Subject: Pipe wrench for site fitters

We supply tools to pipefitting and maintenance crews. They need a heavy straight pipe wrench for threaded steel pipe and round fittings, and we want one under our own name. We expect to sell 50,000 a year.

It has to take every size from 3/4 in to 3 in steel pipe, 26.7 to 88.9 mm outside. The fitter often has one hand on the pipe, so the other must be able to set the wrench and work it. It should take a fresh bite on the back swing without being reset, and keep its setting when it is laid on a bench.

A strong man pulls about 1,000 N with his hand 450 mm from the pipe. We want 5,000 such pulls on a 75 mm steel bar without a crack. Our tenders also quote a proof torque of 3,265 N m on the same bar, which the wrench must carry without breaking.

The crews carry it up ladders, so please keep it under 5 kg. Closed, it must lie in a 600 mm tool box. In the van it hangs on 8 mm hooks. It lives outdoors in rain and mud and gets an oily rag now and then. Gripping faces wear out, and a fitter should be able to replace them with ordinary hand tools.

The works cost should stay under 20 euros, or we lose the tenders to imports.

You would build it in your usual way, as a hand-tool maker with machining, presswork, welding, heat treatment and assembly in house. Outside you have the normal suppliers: foundries for iron and light alloy, forges, plastic moulders, tube and wire benders, spring makers, platers, painters and fastener stockists.

The designer's answer:

**What the pipe does to the wrench**

One full pull is 1,000 N × 0.45 m = 450 N m. The proof torque is 7.3 times that. The pipe is round and smooth, so the jaws must clamp harder as the pull rises. They must also let go on the back swing.

**A hook that floats**

A chain wrench takes any diameter, but wrapping the chain needs the second hand. Jaws fixed parallel, as on a monkey wrench, neither tighten with the pull nor skip. I choose a hook jaw that slides for size and rocks a few degrees for grip, against a heel jaw fixed to the handle.

The hook could rock in a separate frame pinned to the handle. That pin would carry the whole pull of the shank, which I estimate at 22 kN for one full pull and 160 kN at proof. A 10 mm pin in double shear would see 160,000 / 157 = 1,020 MPa. It would have to be near 20 mm, with bosses to suit. Instead the housing is one piece with the handle, and the hook rocks in the throat of its passage, just ahead of the nut.

The hook rocks 2.5° forward and 3° back. On a 75 mm bar the teeth touch about 60 mm from the shank's axis, so the gap closes by 60 × sin 2.5° = 2.6 mm and opens by 3.1 mm. The teeth are 1.3 mm deep, so they can skip.

The force on the hook runs from the teeth to the throat, 60 mm across in 138 mm, or 23.5° off the shank. The jaw face leans 5°, which leaves 18.5°: a drag of 0.33 of the thrust. Smooth steel holds about 0.15, so both jaws need teeth. Their steep flanks face opposite ways, so both drive the pipe in the same direction. The faces spread by 7° at rest and 4.5° at full bite.

**Setting by thumb**

A knurled nut runs on the shank. It is trapped between the housing and two ears, so one turn moves the hook by one 5 mm pitch. From 3/4 in to 3 in pipe takes about 12 turns. The lead angle is atan(5 / (π × 29.5)) = 3.1°, well inside the 5.7° that oiled steel holds at a friction of 0.1. A 10 mm pitch would set twice as fast, but at 6.2° it could creep.

The nut is 44 mm across and 27 mm wide in a 28.5 mm gap. The gap's faces are crowned to R500, so the nut tilts with the hook. The housing flares to a rim that stands about 2 mm proud of the nut, which therefore does not roll on a bench.

**Two springs to hold the hook between strokes**

A flat spring wraps the shank. Its tongue pushes the shank away from the heel side, and a coil spring pushes it back. The coil has three active turns of 1.4 mm wire, about 14.5 N/mm. Fitted at 11 mm from 13.2 mm free, it gives 14.5 × 2.2 = 32 N, 32 mm ahead of the throat.

**The handle: iron, because of the price**

A forged steel handle would need the long passage cut from solid. Aluminium would save mass, but it is a dearer and weaker metal. Ductile iron, sand cast round a core, brings passage, nut gap and spring recesses out of the mould. At 50,000 a year the patterns and core boxes are soon paid for.

The mould parts on the mid-plane, so the beam carries 3° of draft. The passage is 20.2 mm wide for a 19 mm shank, since a cored face is not accurate. I want 6 mm of wall in this casting. With the housing 0.3 mm shallower, the corner of the coil spring's pocket would have only 5.9 mm; as drawn it has about 6.2 mm. Only the heel seat, its slot and the pin hole are machined.

The handle is an I-beam that tapers with the bending moment. Just behind the ears the stress is 1,000 N × 285 mm / 5,600 mm³ = 51 MPa, and the iron yields at 480 MPa. The tail has a 26 × 10.5 mm slot for the van's hook.

**Alloy steel only where the pipe bites**

Both jaws are drop forged in 42CrMo4. The hook is tempered to 40 HRC so that the shank is tough, and its teeth are then induction hardened to 55 HRC. Its shank is threaded on the two narrow edges only, and the flats stop it turning. The thread roots are fully rounded, and the inside of the bend is a wide forged fillet that the tooth cutter does not touch, because 5,000 pulls would start a crack at a sharp corner.

The heel jaw is a separate block, so it can be replaced. A lug drops into a slot, and the slot's floor takes the drag. A 5 mm pin alone would see over 800 MPa at proof. Here it only keeps the jaw from falling out, so it can be soft C10C steel with both ends spun over, and a punch drives it out.

The nut is turned from C45 bar. The flat spring comes from a progressive die, which joins guide, tongue and pad in one stamping. The coil spring is bought, wound to our drawing.

**Order of assembly**

1. Lay the painted handle in a fixture.
2. Seat the heel jaw, push the pin through and spin its ends.
3. Drop the coil spring into its pocket through the passage.
4. Hold the coil down with a shim and slide the flat spring over it, until the strap enters its recess and the tongue springs behind its shoulder. Draw the shim out.
5. Hold the nut in its gap, push the shank in and wind the nut onto it.

**Check against the brief**

- Pipe range: met. The jaws close fully. A 3 in pipe can sit on both toothed faces about 4 mm clear of the hook's neck, with the nut fully on the thread. Round fittings fit up to the same 88.9 mm outside.
- Mass under 5 kg: 4.45 kg as drawn, to be weighed again once hook, nut and housing are strengthened for the proof torque.
- Tool box, 600 mm: met, about 530 mm closed.
- 8 mm hook: met, with a slot 10.5 mm wide.
- One-handed setting that stays: met by the lead angle and the rim.
- Fresh bite on the back swing: to be tested at 3 in. With the jaws that far open the hook's weight turns it with an estimated 1,060 N mm, about as much as the coil spring's 32 N × 32 mm. It sags toward a stop until the pipe lifts it. It hangs short of the 3° stop, though: there the tongue is slack and the coil, pressed 32 × sin 3° = 1.7 mm further, gives 14.5 × 3.9 × 32 = 1,810 N mm. Turned over, the weight closes the jaws. The test must show that the teeth catch at once, also with the heavier hook that the proof torque asks for.
- 5,000 full pulls: to be tested. The first thread root is the worst place, at an estimated 1,080 MPa against a yield of 1,150 MPa. I expect some ten thousand pulls.
- Proof torque: missed on paper. At one full pull the force across the shank is 9.3 kN. The neck, 126 mm ahead of the throat, sees 9,300 × 126 / 2,600 = 450 MPa, plus 40 MPa of direct pull, so it first yields near 1,050 N m. It then takes a set and lands on its forward stop. Whether it carries 3,265 N m there without breaking needs a bar test. An elastic neck would be over 50 mm deep, adding about 0.5 kg in the shank alone and a larger housing, which would break the mass limit. The wrench may bend at proof but not break, so before release the neck, the bend and the threaded shank must get a section that carries the full torque past yield, with nut and housing to suit. It has to stay within the 0.55 kg left under the limit and pass the bar test.
- Rain and mud: to be tested. The handle is powder coated and the steel blackened, but the passage is bare and relies on oil.
- Replaceable faces: met. The hook screws out by hand. The heel jaw needs a punch, a hammer and a new pin, whose soft ends can be hammered over.
- Cost under 20 euros: not costed. The cast handle, the small amount of machining, the stamped spring and alloy steel in the jaws only all serve it. The sum has still to be made from suppliers' prices and our own shop times, with the strengthened parts in it.

One more point stays open. At two thirds of the proof torque the handle already yields locally at the corners of the nut's gap and in the blend of the rim. The full torque is half as much again, and this grade of iron is only sure to stretch 3% before it breaks. Both places therefore need more metal or larger radii than the 5 mm and 4 mm drawn, out of the same 0.55 kg, and the bar test must cover the handle too. The model's hook, nut and housing are not yet strengthened for the proof torque.

design.py (build123d, millimetres) builds the pieces and their assembly, and ends with product, the parts list, where each made piece names the folder of its shop programs. Its other words: bodies: what moves as one, the first standing still; joins: how the copies of a body hold; joints: a tree, each at 0 in the pose drawn; stops: copies that meet at the end of a range; couples: gears, screws, belts and cables; followers: pushed along until they touch; springs: their two ends; order: each copy with the way it comes from, and how far; show: about six seconds of the product at work; set: formed after fitting; comes_out: pulls right out; limbs: a latch, tab or flap that bends as part of its piece; yearly: how many are made in a year; spec: the ratings, loads, sizes and flows of such a product.

FILE: design.py
"""Heavy-duty straight pipe wrench, 600 mm class. x runs along the handle, the mouth opens to +y, z = 0 is the mid-plane."""
from functools import cache
from math import cos, radians, sin, tan

from build123d import *


# Handle
LENGTH, CAST_DRAFT, BAND_DRAFT, EDGE_R = 498, 3, 1.5, 4.5
HEAD_T, TAIL_T, WEB_T, WEB_TAIL_T, BAND_T = 36, 24, 17.5, 10, 39  # thicknesses
TAIL_X, TAIL_HALF = LENGTH - 17.5, 16.5
WAIST_X, WAIST_HALF, WAIST_R = 420, 11.8, 350
EAR_X, EAR_END, GAP_ROOF, GAP_R, RIM_BLEND_R = 98, 132, -22, 5, 4
BEAM = [  # x, y, corner radius
    (TAIL_X, TAIL_HALF, 0), (WAIST_X, WAIST_HALF, WAIST_R), (55, 18.5, 200), (14.5, 21.5, 0), (5.5, GAP_ROOF, 0),
    (EAR_X, GAP_ROOF, GAP_R + 1), (EAR_X + 1, -49.5, 5.5), (EAR_END, -18.5, 28), (WAIST_X, -WAIST_HALF, WAIST_R), (TAIL_X, -TAIL_HALF, 0)]
RECESS_X, RECESS_RAMP, RECESS_TAPER_X = 48, 12, 150
RECESS_HALF, RECESS_WAIST, RECESS_LEAN, RECESS_R = 10, 5.5, 2, 1.8
HANG_X, HANG_L, HANG_W = 472, 26, 10.5
BAND = [(19, 14.5, 1), (12.8, -21, 25), (15.5, -44, 60), (20.5, -62, 8), (33.5, -64, 1), (27.5, -24, 25), (33.5, 13, 1)]
HOUSING = [  # y, front x, rear x, half thickness at the band and at the rim
    (-11.5, 17, 99, 16.4, 15), (-15, 9, 95, 17.5, 17.2), (-19, 5, 88, 18.1, 19.2), (-25, 4, 77.5, 18.1, 21.6),
    (-33, 4.5, 73.2, 18.1, 23.4), (-43, 6, 73, 18.1, 24), (-53, 8, 73, 18.1, 23.7), (-61, 11, 72, 18, 21.8),
    (-67.5, 15, 67.5, 16.4, 18.2), (-72, 20.5, 61.5, 13.8, 14.6), (-75.3, 27, 55, 10.4, 10.8), (-77.8, 35, 47, 3.5, 3.5)]
HOUSING_SECTION = [  # shares of the length, of the height and of the flare
    (0.005, 0.4, 0), (0.015, 0.8, 0), (0.1, 1, 0), (0.25, 1, 0), (0.42, 1, 0.05), (0.62, 1, 0.45), (0.8, 1, 1), (0.9, 1, 1.1), (0.98, 0.92, 1), (0.99, 0.45, 1)]

# Hook jaw; y from the shank's axis
AXIS_Y, FORGE_DRAFT = -42, 7
SHANK_T, SHANK_END, NECK_HALF, HOOK_TIP = 19, 183, 15.5, 72.5
PANEL_X, PANEL_END, PANEL_W, PANEL_DEPTH, PANEL_R = 2, 175, 14.5, 2, 1.5
HEAD = [  # inner and outer end of a section; half thickness at the inner edge, the crown and the back
    ((-3.5, 15.5), (-8, -15.4), 9.5, 9.5, 9.5), ((-7.5, 15.8), (-20, -14.3), 9.5, 9.5, 9.4), ((-11, 17.1), (-33, -9.3), 9.7, 10.8, 8.9),
    ((-13.6, 19.7), (-43, 0.5), 11, 13.8, 8.3), ((-14.6, 23.5), (-47.8, 14), 13.5, 15.2, 7.8), ((-13.5, 29), (-47.5, 28), 14.9, 15.2, 7.6),
    ((-12.2, 38), (-43.8, 42), 15, 15, 7.6), ((-11.2, 50), (-38.3, 53.5), 15, 15, 7.6), ((-10.4, 60), (-33, 62), 15, 14.7, 7.8),
    ((-9.8, 66), (-29.6, 67), 15, 14.3, 8), ((-9.5, 70), (-26, 70.5), 14.3, 13.4, 7.8), ((-9.5, 73), (-21, 73), 12, 11, 6.5)]
CENTRE_D, CENTRE_SINK, CENTRE_DEPTH = 2.5, 5, 4  # the lathe's centre hole

# Trapezoidal thread, 32 x 5, right hand, with fully rounded roots
THREAD_D, PITCH, THREAD_DEPTH, FLANK, ROOT_R = 32, 5, 2.5, 15, 1
ROOT_W = 2 * ROOT_R * tan(radians(45 - FLANK / 2))
THREAD_X, RUN_OUT_X, THREAD_STOCK = 50, 40, 1.2  # where it begins
CLOSE, OPEN = 16.4, 100  # travel until the jaws meet, and until the last thread is in the nut; 3 in pipe (88.9 outside) takes 70
PIVOT_X, BITE, RELEASE = 70, 2.5, 3  # the hook rocks in the passage's throat: degrees forward and back

# Nut
NUT_X, NUT_D, NUT_W, NUT_CHAMFER = 85, 44, 27, 1.5
NUT_GROOVE_R, NUT_GROOVE_DEPTH = 4, 0.9
KNURL_TEETH, KNURL_ANGLE, KNURL_DEPTH = 60, 30, 0.4
NUT_BORE, NUT_MAJOR, NUT_ROOT_W, NUT_SINK_D, NUT_SINK = 28.4, 32.5, 2.3, 32.8, 120

# Teeth and heel jaw; the heel jaw's origin is the inner end of its underside
JAW_T, HOOK_TEETH, HEEL_TEETH = 30, 13, 12
TOOTH_PITCH, TOOTH_SLOPE, TOOTH_ROOT_R, TOOTH_CUTTER = 3.5, 30, 0.5, 6
TOOTH_DEPTH = TOOTH_PITCH * sin(radians(TOOTH_SLOPE)) * cos(radians(TOOTH_SLOPE))
HEEL_ANGLE, HEEL_H, HEEL_L, SEAT_R = 12, 10, HEEL_TEETH * TOOTH_PITCH, 0.5
SEAT = Pos(10, -20.5) * Rot(0, 0, -HEEL_ANGLE)
HOOK_FACE = Pos(-15.2, 27) * Rot(0, 0, -5)
HEEL_FACE = Pos(-HEEL_H, HEEL_L) * Rot(0, 0, 180)
PIN_AT, PIN_D, PIN_HOLE, PIN_HEAD = (6.5, 28), 5, 5.1, 6
LUG_Y, LUG_L, LUG_T, LUG_H, LUG_BACK, LUG_R, LUG_HOLE = 12, 29, 12.5, 14.5, 3.5, 1, 5.2
LUG_STOCK, UNDERCUT_W, UNDERCUT_DEPTH = 1.2, 6, 0.6
SLOT_W, SLOT_X, SLOT_CHAMFER = LUG_T + 0.1, 9.5, 0.7

# Springs; y from the shank's axis
STRIP_T, BEND_R, STRIP_CORNER = 1.5, 2.25, 2
GUIDE_X, GUIDE_END, GUIDE_W, GUIDE_Y = 8, PIVOT_X, 16, THREAD_D / 2 + 0.2
GUIDE_TOP = GUIDE_Y + STRIP_T
TONGUE_X, TONGUE_L, TONGUE_W, TONGUE_TIP_W, TONGUE_R, TONGUE_GAP = 60, 38, 7, 2.4, 8, 1.8
TONGUE_RISE, TONGUE_FREE = 6, 2.5  # degrees as fitted, and further when free
TONGUE_IN = 4  # degrees of travel; the bite takes 3.2, and the rest is for the casting's scatter
TONGUE_TIP, TONGUE_LIFT = TONGUE_X - TONGUE_L * cos(radians(TONGUE_RISE)), TONGUE_L * sin(radians(TONGUE_RISE))
WINDOW_X, WINDOW_END, WINDOW_W = TONGUE_X - TONGUE_L - TONGUE_GAP, TONGUE_X + 0.5, TONGUE_W + 2 * TONGUE_GAP
COIL_X, COIL_D, COIL_WIRE, COIL_L, COIL_FREE = 38, 11, 1.4, 11, 13.2
COIL_SEAT = GUIDE_TOP + COIL_L
PAD_W, PAD_END, LIP_L, LIP_ANGLE = 12, 6, 3, 30
STRAP_X, STRAP_END, STRAP_Z = COIL_X - PAD_W / 2, TONGUE_X - 3, GUIDE_W / 2 + BEND_R

# Cored passage; y from the shank's axis
PASSAGE_W, THROAT_PLAY, KNEE_X, CHANNEL_END = SHANK_T + 1.2, 0.1, 58, 22
MOUTH_X, MOUTH_TOP, MOUTH_BOTTOM = 11.5, 24, -20
GAP_W, GAP_D, GAP_CROWN = NUT_W + 1.5, 50, 500
POCKET_D, STRAP_RECESS, STRAP_PLAY, PAD_RECESS, PAD_RECESS_L = COIL_D + 1.5, STRAP_Z + STRIP_T + 0.5, 1.5, 22.2, 20
CORE_DRAFT, CORE_R, CORE_PRINT = 0.5, 1.5, 20


def outline(corners, round_end=False):
    """A face through corners (x, y, radius), anticlockwise; round_end closes it with a tangent arc."""
    points, radii = [c[:2] for c in corners], [c[2] for c in corners]
    with BuildSketch(mode=Mode.PRIVATE) as sketch:
        with BuildLine():
            FilletPolyline(points, radius=radii[1:-1] if round_end else radii, close=not round_end)
            if round_end:
                TangentArc(points[-1], points[0], tangent=Vector(points[-1]) - Vector(points[-2]))
        make_face()
    return sketch.face()


def drafted(face, thickness, angle):
    """A slab about the parting plane, drafted both ways."""
    with BuildPart(mode=Mode.PRIVATE) as slab:
        extrude(face, thickness / 2)
        draft(slab.faces().sort_by(Axis.Z)[1:-1], Plane.XY, angle)
        mirror(about=Plane.XY)
    return slab.part


def arch(start, end, poles):
    """A section from start to end, mirrored in the parting plane; poles are (distance along, height)."""
    start, along, spans = Vector(start), (Vector(end) - Vector(start)).normalized(), len(poles) - 1
    points = [start, *(start + along * s + Vector(0, 0, z) for s, z in poles), end]
    curve = Edge.make_bspline(points, [0] * 3 + list(range(spans + 1)) + [spans] * 3, 3)
    return Face(Wire([curve, curve.mirror(Plane.XY)]))


def housing_section(y, front, rear, band, rim):
    return arch((front, y), (rear, y), [(s * (rear - front), h * (band + flare * (rim - band))) for s, h, flare in HOUSING_SECTION])


def hook_section(inner, outer, edge, crown, back):
    span, lean = (Vector(outer) - Vector(inner)).length, tan(radians(FORGE_DRAFT))
    near, far = ([(lean * h / 2, h / 2), (lean * h, h), (min(5.5, 0.22 * span), h)] for h in (edge, back))
    return arch(inner, outer, [*near, (0.35 * span, crown), (0.65 * span, (crown + back) / 2), *((span - s, z) for s, z in reversed(far))])


def recess_outline(front, inset):
    """The sunken web: round ends, narrowest at the waist."""
    half, waist = RECESS_HALF - inset, RECESS_WAIST - inset
    with BuildSketch(mode=Mode.PRIVATE) as sketch:
        with BuildLine():
            FilletPolyline((front, half), (RECESS_TAPER_X, half), (WAIST_X, waist), (TAIL_X, half), radius=WAIST_R)
            mirror(about=Plane.XZ)
            TangentArc((TAIL_X, half), (TAIL_X, -half), tangent=(TAIL_X - WAIST_X, half - waist))
            TangentArc((front, half), (front, -half), tangent=(-1, 0))
        make_face()
    return sketch.sketch


def teeth(count):
    """What the cutter takes from a jaw: tips on the y axis, steep flanks facing -y."""
    slope, clear = radians(TOOTH_SLOPE), 15
    steep, flat = Vector(cos(slope), sin(slope)), Vector(sin(slope), -cos(slope))
    roots = [Vector(-TOOTH_DEPTH, k * TOOTH_PITCH) for k in range(count + 1)]
    relief = roots[0] + flat * TOOTH_CUTTER
    corners = [(relief + steep * clear, 0), (relief, TOOTH_ROOT_R)]
    for root in roots:
        corners += [(root, TOOTH_ROOT_R), (root + steep * (clear if root is roots[-1] else TOOTH_PITCH * sin(slope)), 0)]
    return outline([(p.X, p.Y, r) for p, r in corners])


def thread_groove(root_r, open_r, root_w, round_root=False):
    """One turn of the thread's groove, about z."""
    rise = ROOT_R * (1 - sin(radians(FLANK))) if round_root else 0
    low, high = (root_w / 2 + depth * tan(radians(FLANK)) for depth in (rise, abs(open_r - root_r)))
    with BuildSketch(Plane.XZ, mode=Mode.PRIVATE) as profile:
        with BuildLine():
            flanks = Polyline((root_r + rise, -low), (open_r, -high), (open_r, high), (root_r + rise, low))
            if round_root:
                ThreePointArc(flanks @ 1, (root_r, 0), flanks @ 0)
            else:
                Line(flanks @ 1, flanks @ 0)
        make_face()
    return Solid.sweep(profile.sketch.face(), Wire(Edge.make_helix(PITCH, PITCH, root_r)), is_frenet=True)


def heel_wall(x):
    """The guide rocks on this wall at the throat, and stops on it at the mouth."""
    stop = GUIDE_TOP / cos(radians(BITE)) + (PIVOT_X - x) * tan(radians(BITE)) + GUIDE_W / 2 * tan(radians(CORE_DRAFT))
    return stop + THROAT_PLAY * (x - MOUTH_X) / (PIVOT_X - MOUTH_X)


def outer_wall(x):
    """The thread's crests lie along this wall at the end of the release; behind the knee it leaves them play."""
    return -THREAD_D / 2 - (PIVOT_X - min(x, KNEE_X)) * tan(radians(RELEASE)) - 0.03


def lug_bar(thickness):
    """The lug's section, drawn along the heel jaw; its back is bevelled to fill the slot's round end."""
    half = [(-2, -thickness / 2, 0), (LUG_H - (thickness - LUG_BACK) / 2, -thickness / 2, 1), (LUG_H, -LUG_BACK / 2, 2)]
    return Solid.extrude(Plane.XZ * outline(half + [(x, -z, r) for x, z, r in reversed(half)]), (0, 2 * HEEL_L, 0))


def milled(floor):
    """What an end mill with rounded corners takes out above a floor on z = 0."""
    with BuildPart(mode=Mode.PRIVATE) as pocket:
        extrude(floor, HEEL_L, dir=(0, 0, 1))
        fillet(pocket.faces().sort_by(Axis.Z)[0].edges(), SEAT_R)
    return pocket.part


@cache
def handle_blank():
    """The outside of the casting."""
    with BuildPart() as blank:
        # tapering beam with its ears and swollen tail
        extrude(outline(BEAM, round_end=True), BAND_T / 2, taper=CAST_DRAFT)
        split(bisect_by=Plane((0, 0, HEAD_T / 2), z_dir=((HEAD_T - TAIL_T) / 2, 0, LENGTH)), keep=Keep.BOTTOM)
        fillet(blank.faces().sort_by(Axis.Z)[-1].edges(), EDGE_R)
        # sunken web, thinner toward the tail
        floor, brim = recess_outline(RECESS_X + RECESS_RAMP, RECESS_LEAN), recess_outline(RECESS_X, 0)
        loft([Plane((0, 0, WEB_T / 2), (LENGTH, 0, (WEB_TAIL_T - WEB_T) / 2), ((WEB_T - WEB_TAIL_T) / 2, 0, LENGTH)) * floor,
              Pos(0, 0, HEAD_T / 2) * brim], ruled=True, mode=Mode.SUBTRACT)
        web, side = blank.faces().filter_by(lambda f: f.normal_at().Z > 0.99).sort_by(Axis.Z)
        fillet(side.inner_wires()[0].edges() + web.edges(), RECESS_R)
        # hanging slot
        with BuildSketch(), Locations((HANG_X, 0)):
            SlotOverall(HANG_L, HANG_W)
        extrude(amount=WEB_T, taper=-CAST_DRAFT, mode=Mode.SUBTRACT)
        mirror(about=Plane.XY)
        # housing, flaring to the rim that keeps the nut off the bench and sweeps round the gap's corner into the beam
        loft([housing_section(*row) for row in HOUSING])
        # flat bands
        add(drafted(outline(BAND), BAND_T, BAND_DRAFT))
        # blend where the rim runs out into the beam, which is in tension there
        split(bisect_by=Plane.XY)
        fillet(blank.edges().sort_by_distance((NUT_X, GAP_ROOF, HEAD_T / 2))[0], RIM_BLEND_R)
        mirror(about=Plane.XY)
    return blank.part


@cache
def passage():
    """The cored room for shank, nut and springs."""
    front, rear, shoulder, relief_y = -CORE_PRINT, EAR_END + 4, TONGUE_TIP - STRAP_PLAY, GUIDE_TOP + TONGUE_LIFT
    with BuildPart() as room:
        # passage, and the channel between the ears
        add(drafted(outline([(front, MOUTH_BOTTOM, 0), (COIL_X, MOUTH_BOTTOM, 0), (COIL_X + 3, outer_wall(COIL_X + 3), 0), (KNEE_X, outer_wall(KNEE_X), 20),
                             (rear, outer_wall(rear), 0), (rear, CHANNEL_END, 0), (PIVOT_X + 3, heel_wall(PIVOT_X + 3), 20),
                             (MOUTH_X, heel_wall(MOUTH_X), 1), (MOUTH_X - 1.5, MOUTH_TOP, 0), (front, MOUTH_TOP, 0)]), PASSAGE_W, CORE_DRAFT))
        sides = room.edges().group_by(Axis.Z)
        fillet(sides[0] + sides[-1], CORE_R)
        # gap for the nut: its faces are crowned, so that the nut rolls on them as the hook rocks, and its corners are well rounded
        with BuildPart() as gap:
            with Locations((NUT_X, 0)):
                Cylinder(GAP_D / 2, 2 * GAP_W, rotation=(0, 90, 0))
            with BuildSketch(mode=Mode.PRIVATE) as plan, Locations((NUT_X, 0)):
                Rectangle(2 * GAP_W, 2 * GAP_D)
                with GridLocations(GAP_W + 2 * GAP_CROWN, 0, 2, 1):
                    Circle(GAP_CROWN, mode=Mode.SUBTRACT)
            add(drafted(plan.face(), GAP_D + 2, CORE_DRAFT), mode=Mode.INTERSECT)
            fillet(gap.edges().filter_by(GeomType.BSPLINE), GAP_R)
        # relief for the tongue, with a shoulder in front of its tip; it runs out ahead of the throat, where the guide lies on solid iron
        relief = outline([(shoulder, GUIDE_Y, 0), (TONGUE_X + 4, GUIDE_Y, 0), (TONGUE_X - 8, relief_y, 5), (shoulder, relief_y, 1)])
        extrude(relief, TONGUE_W / 2 + 1, both=True)
        # recess for the strap
        with BuildSketch(Plane.YZ.offset(STRAP_X - STRAP_PLAY)), Locations((0, -STRAP_RECESS + BEND_R + 0.5)):
            SlotOverall(2 * (GUIDE_TOP + 2.5), 2 * BEND_R + 1)
        extrude(amount=STRAP_END - STRAP_X + 2 * STRAP_PLAY)
        # recess for the pad and its lip
        with BuildSketch(Plane.YZ.offset(STRAP_X + PAD_W + STRAP_PLAY)), Locations((-PAD_RECESS, 0)):
            RectangleRounded(PAD_RECESS, GUIDE_W + 2, CORE_R, align=(Align.MIN, Align.CENTER))
        extrude(amount=-PAD_RECESS_L)
        # pocket for the coil spring
        with BuildSketch(Plane.XZ), Locations((COIL_X, 0)):
            Circle(POCKET_D / 2)
        extrude(amount=COIL_SEAT)
        fillet(room.faces().filter_by(Plane.XZ).sort_by(Axis.Y)[0].edges(), (POCKET_D - COIL_D) / 2)
    return Pos(0, AXIS_Y) * room.part


def make_handle():
    with BuildPart() as handle:
        add(handle_blank())
        add(passage(), mode=Mode.SUBTRACT)
        # seat, which takes the heel jaw's thrust
        seat = outline([(0, -SEAT_R, SEAT_R), (0, 2 * HEEL_L, 0), (-HEEL_L, 2 * HEEL_L, 0), (-HEEL_L, -SEAT_R, 0)])
        extrude(SEAT * seat, BAND_T, both=True, mode=Mode.SUBTRACT)
        # slot with a chamfered mouth; its floor takes the heel jaw's drag past the pin
        wall = [(SLOT_X, SLOT_W / 2, 0), (SLOT_CHAMFER, SLOT_W / 2, 0), (SLOT_CHAMFER - SLOT_W / 2, SLOT_W, 0)]
        slot = outline(wall + [(x, -z, r) for x, z, r in reversed(wall)], round_end=True)
        add(SEAT * Pos(0, LUG_Y) * Rot(-90, 0, 0) * milled(slot), mode=Mode.SUBTRACT)
        with Locations(*[SEAT * Pos(PIN_AT) * Rot(flip, 0, 0) * Pos(0, 0, BAND_T / 2) for flip in (0, 180)]):
            CounterSinkHole(PIN_HOLE / 2, PIN_HEAD / 2, BAND_T, 90)
    return handle.part


@cache
def hook_forging():
    forged, side = THREAD_D / 2 + THREAD_STOCK, SHANK_T / 2
    stations = [(SHANK_END - forged, forged), (THREAD_X - 3, forged), (RUN_OUT_X, NECK_HALF), (0, NECK_HALF)]
    shank = [hook_section((x, half), (x, -half), side, side, side) for x, half in stations]
    with BuildPart() as hook:
        # head, swelling from the bend to the teeth; the inside of the bend is a wide fillet that stays as forged
        loft([shank[-1], *(hook_section(*row) for row in HEAD)])
        for lean in (FORGE_DRAFT, -FORGE_DRAFT):
            split(bisect_by=Plane((0, HOOK_TIP, 0), z_dir=(0, 1, tan(radians(lean)))), keep=Keep.BOTTOM)
        # shank with its round tail
        loft(shank, ruled=True)
        revolve(shank[0].split(Plane.XZ, Keep.TOP), Axis((SHANK_END - forged, 0, 0), (0, 0, 1)), 180)
        # sunken panels
        with BuildSketch(Plane.XY.offset(side - PANEL_DEPTH), mode=Mode.PRIVATE) as floor, Locations(((PANEL_X + PANEL_END) / 2, 0)):
            SlotOverall(PANEL_END - PANEL_X - PANEL_DEPTH, PANEL_W - PANEL_DEPTH)
        with BuildPart(mode=Mode.PRIVATE) as panel:
            extrude(floor.sketch, PANEL_DEPTH + 0.5, taper=-25)
            fillet(panel.faces().sort_by(Axis.Z)[0].edges(), PANEL_R)
        add([panel.part, panel.part.mirror(Plane.XY)], mode=Mode.SUBTRACT)
    return hook.part


def make_hook_jaw():
    with BuildPart() as hook:
        add(hook_forging())
        extrude(HOOK_FACE * teeth(HOOK_TEETH), JAW_T, both=True, mode=Mode.SUBTRACT)
        # both edges of the shank, turned and threaded
        with BuildSketch(Plane.YZ.offset(RUN_OUT_X - 1)):
            Circle(THREAD_D)
            Circle(THREAD_D / 2, mode=Mode.SUBTRACT)
        extrude(amount=SHANK_END, mode=Mode.SUBTRACT)
        with Locations(*[Pos(x, 0) * Rot(0, 90, 0) for x in range(THREAD_X, SHANK_END, PITCH)]):
            add(thread_groove(THREAD_D / 2 - THREAD_DEPTH, THREAD_D / 2 + 0.5, ROOT_W, round_root=True), mode=Mode.SUBTRACT)
        with Locations(Pos(SHANK_END, 0) * Rot(0, 90, 0)):
            CounterSinkHole(CENTRE_D / 2, CENTRE_SINK / 2, CENTRE_DEPTH, 90)
    return hook.part


def make_heel_jaw():
    with BuildPart() as heel:
        with BuildSketch(Plane.YZ.offset(-1)), Locations((LUG_Y + LUG_L / 2, 0)):
            RectangleRounded(LUG_L, LUG_T, LUG_R)
        extrude(amount=LUG_H + 2)
        add(lug_bar(LUG_T + 2 * LUG_STOCK), mode=Mode.INTERSECT)
        # toothed block
        Box(HEEL_H + 1, HEEL_L, JAW_T, align=(Align.MAX, Align.MIN, Align.CENTER))
        fillet(heel.edges(Select.NEW), SEAT_R)
        # undercut, so that the lug bears flat right up to the seat
        with BuildSketch(mode=Mode.PRIVATE) as undercut:
            SlotCenterToCenter(SLOT_W + 2, UNDERCUT_W)
        add(Pos(-UNDERCUT_DEPTH, LUG_Y - UNDERCUT_W / 2) * Rot(0, 90, 0) * milled(undercut.face()), mode=Mode.SUBTRACT)
        extrude(HEEL_FACE * teeth(HEEL_TEETH), JAW_T, both=True, mode=Mode.SUBTRACT)
        with Locations(PIN_AT):
            Hole(LUG_HOLE / 2)
    return heel.part

def make_nut():
    vee, band = KNURL_DEPTH * 2 ** 0.5, NUT_W / 2 - 1
    with BuildPart() as nut:
        Cylinder(NUT_D / 2, NUT_W)
        chamfer(nut.edges().filter_by(GeomType.CIRCLE), NUT_CHAMFER)
        Torus(NUT_D / 2 - NUT_GROOVE_DEPTH + NUT_GROOVE_R, NUT_GROOVE_R, mode=Mode.SUBTRACT)
        # thread with countersunk mouths
        with Locations(*[Rot(flip, 0, 0) * Pos(0, 0, NUT_W / 2) for flip in (0, 180)]):
            CounterSinkHole(NUT_BORE / 2, NUT_SINK_D / 2, NUT_W, NUT_SINK)
        groove = thread_groove(NUT_MAJOR / 2, NUT_BORE / 2 - 0.3, NUT_ROOT_W)
        for turn in range(-4, 3):
            add(Pos(0, 0, (turn + 0.5) * PITCH) * groove, mode=Mode.SUBTRACT)
        # diamond knurl on both bands
        for hand in (1, -1):
            bands = [Pos(0, 0, side * (NUT_W - band) / 2) * Rot(hand * KNURL_ANGLE, 0, 0) for side in (1, -1)]
            with PolarLocations(NUT_D / 2, KNURL_TEETH), Locations(*bands):
                Box(vee, vee, band, rotation=(0, 0, 45), mode=Mode.SUBTRACT)
    return nut.part

def make_heel_pin():
    """Spinning swells it tight in its holes and spreads both ends into shallow countersinks; the soft rims give way to a punch when the jaw is changed."""
    with BuildPart() as pin:
        with BuildSketch(Plane.XZ):
            Polygon((0, 0), (PIN_HOLE / 2, 0), (PIN_HOLE / 2, (BAND_T - PIN_HEAD + PIN_HOLE) / 2), (PIN_HEAD / 2, BAND_T / 2), (0, BAND_T / 2), align=None)
        revolve(axis=Axis.Z)
        mirror(about=Plane.XY)
    return pin.part


def make_flat_spring():
    mid, strap_z, bend_r, pad_end = GUIDE_Y + STRIP_T / 2, -STRAP_Z - STRIP_T / 2, BEND_R + STRIP_T / 2, STRAP_X + PAD_W
    with BuildPart() as spring:
        # strap round the shank, and the pad for the coil spring; the strap widens toward the tongue's root, and so stiffens the guide
        with BuildSketch(Plane.YZ.offset(STRAP_X)):
            with BuildLine():
                FilletPolyline((mid, 1 - GUIDE_W / 2), (mid, strap_z), (-mid, strap_z), (-mid, PAD_END), radius=bend_r)
            trace(line_width=STRIP_T)
        extrude(amount=STRAP_END - STRAP_X)
        straight = GUIDE_Y - BEND_R
        extrude(outline([(pad_end, -straight, 0), (pad_end, -COIL_SEAT, 0), (STRAP_END, -COIL_SEAT, 0), (STRAP_END, straight, 0)]), GUIDE_W, both=True, mode=Mode.SUBTRACT)
        # lip that leads the shank's thread onto the pad
        with BuildSketch():
            with BuildLine():
                knee = JernArc((STRAP_X, -mid), (-1, 0), bend_r, LIP_ANGLE)
                PolarLine(knee @ 1, LIP_L, direction=knee % 1)
            trace(line_width=STRIP_T)
        extrude(amount=PAD_END, both=True)
        with BuildSketch(Plane.XZ.offset(-GUIDE_Y)) as guide:
            with Locations(((GUIDE_X + GUIDE_END) / 2, 0)):
                Rectangle(GUIDE_END - GUIDE_X, GUIDE_W)
            chamfer(guide.vertices(), STRIP_CORNER)
            with Locations(((WINDOW_X + WINDOW_END) / 2, 0)):
                Rectangle(WINDOW_END - WINDOW_X, WINDOW_W, mode=Mode.SUBTRACT)
            with Locations((WINDOW_END, 0)), GridLocations(0, TONGUE_W + TONGUE_GAP, 1, 2):
                Circle(TONGUE_GAP / 2, mode=Mode.SUBTRACT)
            fillet(guide.face().inner_wires()[0].vertices().group_by(Axis.X)[0], TONGUE_GAP / 2)
        extrude(amount=-STRIP_T)
        # tongue, tapered for even stress, which leans on the floor of its relief
        with BuildPart():
            with BuildSketch():
                with BuildLine():
                    FilletPolyline((WINDOW_END, mid), (TONGUE_X, mid), (TONGUE_TIP, mid + TONGUE_LIFT), radius=TONGUE_R + STRIP_T / 2)
                trace(line_width=STRIP_T)
            extrude(amount=TONGUE_W / 2, both=True)
            with BuildSketch(Plane.XZ):
                Polygon((TONGUE_TIP - 1, 0), (TONGUE_TIP - 1, TONGUE_TIP_W / 2), (WINDOW_END, TONGUE_W / 2), (WINDOW_END, 0), align=None)
                mirror(about=Plane.XZ)
            extrude(amount=-COIL_SEAT, mode=Mode.INTERSECT)
    return spring.part


def make_coil_spring():
    with BuildPart() as coil:
        with BuildSketch():
            Circle(COIL_D / 2)
            Circle(COIL_D / 2 - COIL_WIRE, mode=Mode.SUBTRACT)
        extrude(amount=COIL_L)
    return coil.part


LYING = Pos(0, 0, 21.2) * Rot(0, 0.94, 0) * Rot(-5.78, 0, 0)
SHANK = LYING * Pos(0, AXIS_Y)


def at(x, y=0):
    """A point of the mid-plane, y from the shank's axis."""
    return list((SHANK * Pos(x, y)).position)


def way(x, y, z):
    return list((LYING * Pos(x, y, z)).position - LYING.position)


if __name__ == "__main__":
    assembly = Compound(children=[
        LYING * make_handle(),  # Handle-1
        LYING * SEAT * make_heel_jaw(),  # Heel jaw-1
        LYING * SEAT * Pos(PIN_AT) * make_heel_pin(),  # Heel pin-1
        SHANK * make_hook_jaw(),  # Hook jaw-1
        SHANK * Pos(NUT_X, 0) * Rot(0, 90, 0) * make_nut(),  # Nut-1
        SHANK * make_flat_spring(),  # Flat spring-1
        SHANK * Pos(COIL_X, -COIL_SEAT) * Rot(-90, 0, 0) * make_coil_spring(),  # Coil spring-1
    ])

product = {
    "name": "Pipe wrench",
    "yearly": 50000,
    "pieces": {
        # a pearlitic grade, 100-70-03, with a yield of 480 MPa
        "Handle": {"folder": "handle", "material": "ductile iron", "finish": "#dc4026 paint"},
        # quenched and tempered to 40 HRC for a tough shank, then the teeth are induction hardened to 55 HRC
        "Hook jaw": {"folder": "hook_jaw", "material": "alloy steel 42CrMo4", "finish": "blackened steel"},
        "Heel jaw": {"folder": "heel_jaw", "material": "alloy steel 42CrMo4", "finish": "blackened steel"},
        "Nut": {"folder": "nut", "material": "steel C45", "finish": "blackened steel"},
        "Heel pin": {"folder": "heel_pin", "material": "cold-heading steel C10C", "finish": "blackened steel", "set": True},
        "Flat spring": {"folder": "flat_spring", "material": "steel C45", "finish": "blackened steel"},
        "Coil spring": {"folder": "coil_spring", "material": "spring steel", "finish": "blackened steel"},
    },
    # the coil spring stands in the handle's pocket, and only its top goes with the guide
    "bodies": {"frame": ["Handle-1", "Heel jaw-1", "Heel pin-1"], "guide": ["Flat spring-1", "Coil spring-1"], "nut": ["Nut-1"], "hook": ["Hook jaw-1"]},
    "joins": [["Heel pin-1", "Handle-1", "stake"]],
    "joints": [
        # no pin: the hook floats on its springs, and rocks in the throat of the passage
        {"name": "rock", "type": "hinge", "on": "frame", "moves": "guide", "at": at(PIVOT_X), "axis": way(0, 0, 1), "range": [-BITE, RELEASE]},
        # the nut runs on the shank, not on the guide, and housing and ears keep it from travelling
        {"name": "nut", "type": "hinge", "on": "guide", "moves": "nut", "at": at(NUT_X), "axis": way(1, 0, 0), "range": [-CLOSE / PITCH * 360, OPEN / PITCH * 360]},
        {"name": "opening", "type": "slide", "on": "guide", "moves": "hook", "at": at(NUT_X), "axis": way(-1, 0, 0), "range": [-CLOSE, OPEN], "comes_out": True},
    ],
    "limbs": [{"name": "tongue", "of": "Flat spring-1", "box": [[WINDOW_X + 0.5, GUIDE_Y - 1, -TONGUE_W / 2 - 0.5], [TONGUE_X, COIL_SEAT, TONGUE_W / 2 + 0.5]],
               "at": at(TONGUE_X, GUIDE_Y + STRIP_T / 2), "axis": way(0, 0, 1), "range": [-TONGUE_FREE, TONGUE_IN]}],
    "followers": [{"joint": "tongue", "between": ["tongue", "Handle-1"], "toward": -1}],
    "couples": [{"follows": "opening", "drive": "nut", "ratio": PITCH / 360, "between": ["Hook jaw-1", "Nut-1"]}],
    "stops": [{"joint": "opening", "at": -CLOSE, "between": ["Hook jaw-1", "Heel jaw-1"]},
              {"joint": "rock", "at": RELEASE, "between": ["Hook jaw-1", "Handle-1"]},
              {"joint": "rock", "at": -BITE, "between": ["Flat spring-1", "Handle-1"]}],
    "springs": [{"copy": "Coil spring-1", "from": ["frame", at(COIL_X, -COIL_SEAT)], "to": ["guide", at(COIL_X, COIL_L - COIL_SEAT)]}],
    "order": [
        {"put": ["Handle-1"]},
        {"put": ["Heel jaw-1"], "from": way(-cos(radians(HEEL_ANGLE)), sin(radians(HEEL_ANGLE)), 0), "travel": 30},
        {"put": ["Heel pin-1"], "from": way(0, 0, 1), "travel": 40},
        {"put": ["Coil spring-1"], "path": [way(0, 20, 0), way(-70, 0, 0)]},
        # its pad rides onto the coil spring over a shim that is then drawn out; the strap drops into its recess and the tongue behind its shoulder
        {"put": ["Flat spring-1"], "path": [way(0, -0.3, 1.75), way(-80, 0, 0)]},
        {"put": ["Nut-1"], "from": way(0, -1, 0), "travel": 60},
        # pushed as far as the nut, and drawn in from there by turning the nut
        {"put": ["Hook jaw-1"], "from": way(-1, 0, 0), "travel": 200},
    ],
    "show": [{"move": {"nut": 3600}, "seconds": 2.2}, *({"move": {"rock": angle}, "seconds": 0.4} for angle in (RELEASE, -BITE, RELEASE, -BITE, 0)),
             {"move": {"nut": 0}, "seconds": 2}],
    "spec": {
        "grams": 4400,
        "work": [{"drive": "nut", "by": "finger", "out": "opening", "travel": CLOSE + OPEN}],
        # the rating: two thirds of the proof torque of 3265 N m, 450 from the pipe
        "loads": [{"on": "Handle-1", "newtons": 4840, "way": way(0, 1, 0), "at": at(420, -AXIS_Y)}],
    },
}
